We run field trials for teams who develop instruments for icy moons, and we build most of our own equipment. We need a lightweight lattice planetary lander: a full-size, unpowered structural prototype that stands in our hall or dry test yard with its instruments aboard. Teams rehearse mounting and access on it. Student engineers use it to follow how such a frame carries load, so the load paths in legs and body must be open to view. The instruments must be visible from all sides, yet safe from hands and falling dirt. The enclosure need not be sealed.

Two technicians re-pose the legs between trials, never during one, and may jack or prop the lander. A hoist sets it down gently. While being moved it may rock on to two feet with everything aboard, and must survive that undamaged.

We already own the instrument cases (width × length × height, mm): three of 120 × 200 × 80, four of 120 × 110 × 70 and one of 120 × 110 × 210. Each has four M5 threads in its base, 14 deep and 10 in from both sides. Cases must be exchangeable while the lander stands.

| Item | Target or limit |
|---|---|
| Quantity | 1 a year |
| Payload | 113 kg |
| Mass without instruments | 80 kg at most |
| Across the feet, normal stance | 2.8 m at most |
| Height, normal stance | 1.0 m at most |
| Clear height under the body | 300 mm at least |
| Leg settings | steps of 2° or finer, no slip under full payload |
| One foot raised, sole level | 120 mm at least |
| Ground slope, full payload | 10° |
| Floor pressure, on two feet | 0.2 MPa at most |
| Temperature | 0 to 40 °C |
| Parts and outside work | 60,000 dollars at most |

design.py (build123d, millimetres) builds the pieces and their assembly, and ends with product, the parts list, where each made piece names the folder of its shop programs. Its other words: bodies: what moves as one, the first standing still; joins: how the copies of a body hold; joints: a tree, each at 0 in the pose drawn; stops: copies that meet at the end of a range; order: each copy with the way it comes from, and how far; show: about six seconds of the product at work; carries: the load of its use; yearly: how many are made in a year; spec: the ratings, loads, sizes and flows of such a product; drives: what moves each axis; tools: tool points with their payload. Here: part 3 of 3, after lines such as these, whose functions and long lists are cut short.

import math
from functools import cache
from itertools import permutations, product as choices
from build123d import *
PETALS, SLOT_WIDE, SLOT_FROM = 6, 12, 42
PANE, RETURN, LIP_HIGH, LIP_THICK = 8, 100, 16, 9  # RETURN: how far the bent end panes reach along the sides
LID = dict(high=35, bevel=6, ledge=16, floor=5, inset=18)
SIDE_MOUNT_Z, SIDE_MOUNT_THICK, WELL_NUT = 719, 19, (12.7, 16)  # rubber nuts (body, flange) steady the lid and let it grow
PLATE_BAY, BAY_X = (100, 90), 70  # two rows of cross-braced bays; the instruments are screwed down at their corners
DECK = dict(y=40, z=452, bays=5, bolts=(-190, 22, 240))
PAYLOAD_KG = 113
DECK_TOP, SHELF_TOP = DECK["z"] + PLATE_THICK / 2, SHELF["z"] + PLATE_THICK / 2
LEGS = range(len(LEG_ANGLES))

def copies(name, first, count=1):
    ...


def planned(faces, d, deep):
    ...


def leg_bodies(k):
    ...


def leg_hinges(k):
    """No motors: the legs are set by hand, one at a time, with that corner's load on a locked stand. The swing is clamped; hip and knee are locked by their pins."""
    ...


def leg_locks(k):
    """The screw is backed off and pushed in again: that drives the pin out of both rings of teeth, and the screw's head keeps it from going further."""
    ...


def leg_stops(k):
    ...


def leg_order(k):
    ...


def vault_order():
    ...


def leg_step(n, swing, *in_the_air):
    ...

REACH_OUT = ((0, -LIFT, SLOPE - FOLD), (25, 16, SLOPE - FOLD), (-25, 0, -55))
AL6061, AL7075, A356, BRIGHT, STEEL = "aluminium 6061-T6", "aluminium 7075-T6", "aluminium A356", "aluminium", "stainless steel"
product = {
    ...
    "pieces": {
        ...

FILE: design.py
        "Rim screw": {"bought": "ISO7380 M4x20", "finish": STEEL},
        "Hatch screw": {"bought": "ISO7380 M4x12", "finish": STEEL},
        "Hanger screw": {"bought": "ISO7380 M6x40", "finish": STEEL},
        "Hanger washer": {"bought": "NYLON M6", "finish": "white plastic"},
        "Glazing tape": {"bought": f"self-adhesive PE foam glazing tape {LIP_HIGH} x 1.5", "material": "foam", "finish": "white plastic", "grams": 3},
        "Well nut": {"bought": f"rubber well nut M6 for a {WELL_NUT[0]} hole", "material": "rubber EPDM", "finish": "black rubber", "grams": 5,
                     "threads": planned([Plane.XY.offset(-LID["inset"] / 2)], 6, LID["inset"] / 2)},
        "Tie screw": {"bought": "ISO10642 M5x20", "finish": STEEL},
        "Rib screw": {"bought": "ISO7380 M6x35", "finish": STEEL},
        "Instrument screw": {"bought": "ISO7380 M5x25", "finish": STEEL},
        "Top mount screw": {"bought": "ISO7380 M6x50", "finish": STEEL},
        "Low mount screw": {"bought": "ISO7380 M6x50", "finish": STEEL},
        "Side mount screw": {"bought": "ISO7380 M6x40", "finish": STEEL},
    },
    "bodies": {"chassis": ["Chassis-1"], **{name: body for k in LEGS for name, body in leg_bodies(k).items()}},
    "joins": [*[[bush, f"Swing link-{k + 1}", "press"] for k in LEGS for bush in copies("Bush", 2 * k, 2) + copies("Knuckle bush", 2 * k)],
              *[[f"Knuckle bush-{2 * k + 2}", f"Knee lug-{k + 1}", "press"] for k in LEGS],
              ["Glazing tape-1", "Vault tub-1", "glue"], ["Glazing tape-2", "Vault lid-1", "glue"],
              *[[stay, f"Footpad-{k + 1}", "press"] for k in LEGS for stay in copies("Stay", PETALS * k, PETALS)]],
    "joints": [joint for k in LEGS for joint in leg_hinges(k) + leg_locks(k)],
    "stops": [stop for k in LEGS for stop in leg_stops(k)],
    "order": [{"put": ["Chassis-1"]}, *vault_order(), *(step for k in LEGS for step in leg_order(k))],
    "show": leg_step(3, -15) + leg_step(2, -30) + leg_step(1, -30, *REACH_OUT) + leg_step(4, 30),
    "drives": [],  # the prototype is unpowered: it has no motor, supply, cable or board
    "tools": [{"on": "Deck-1", "at": [0, DECK["y"] - PLATE_BAY[1] / 2, DECK_TOP], "payload_kg": PAYLOAD_KG}],
    "carries": [{"on": ["Deck-1", "Shelf-1"], "newtons": round(PAYLOAD_KG * 9.81)}],
    "spec": {"grams": 80000,
             "loads": [{"joint": f"hip {k + 1}", "newton_metres": 440} for k in LEGS]},  # the loaded lander rocking on two feet
}
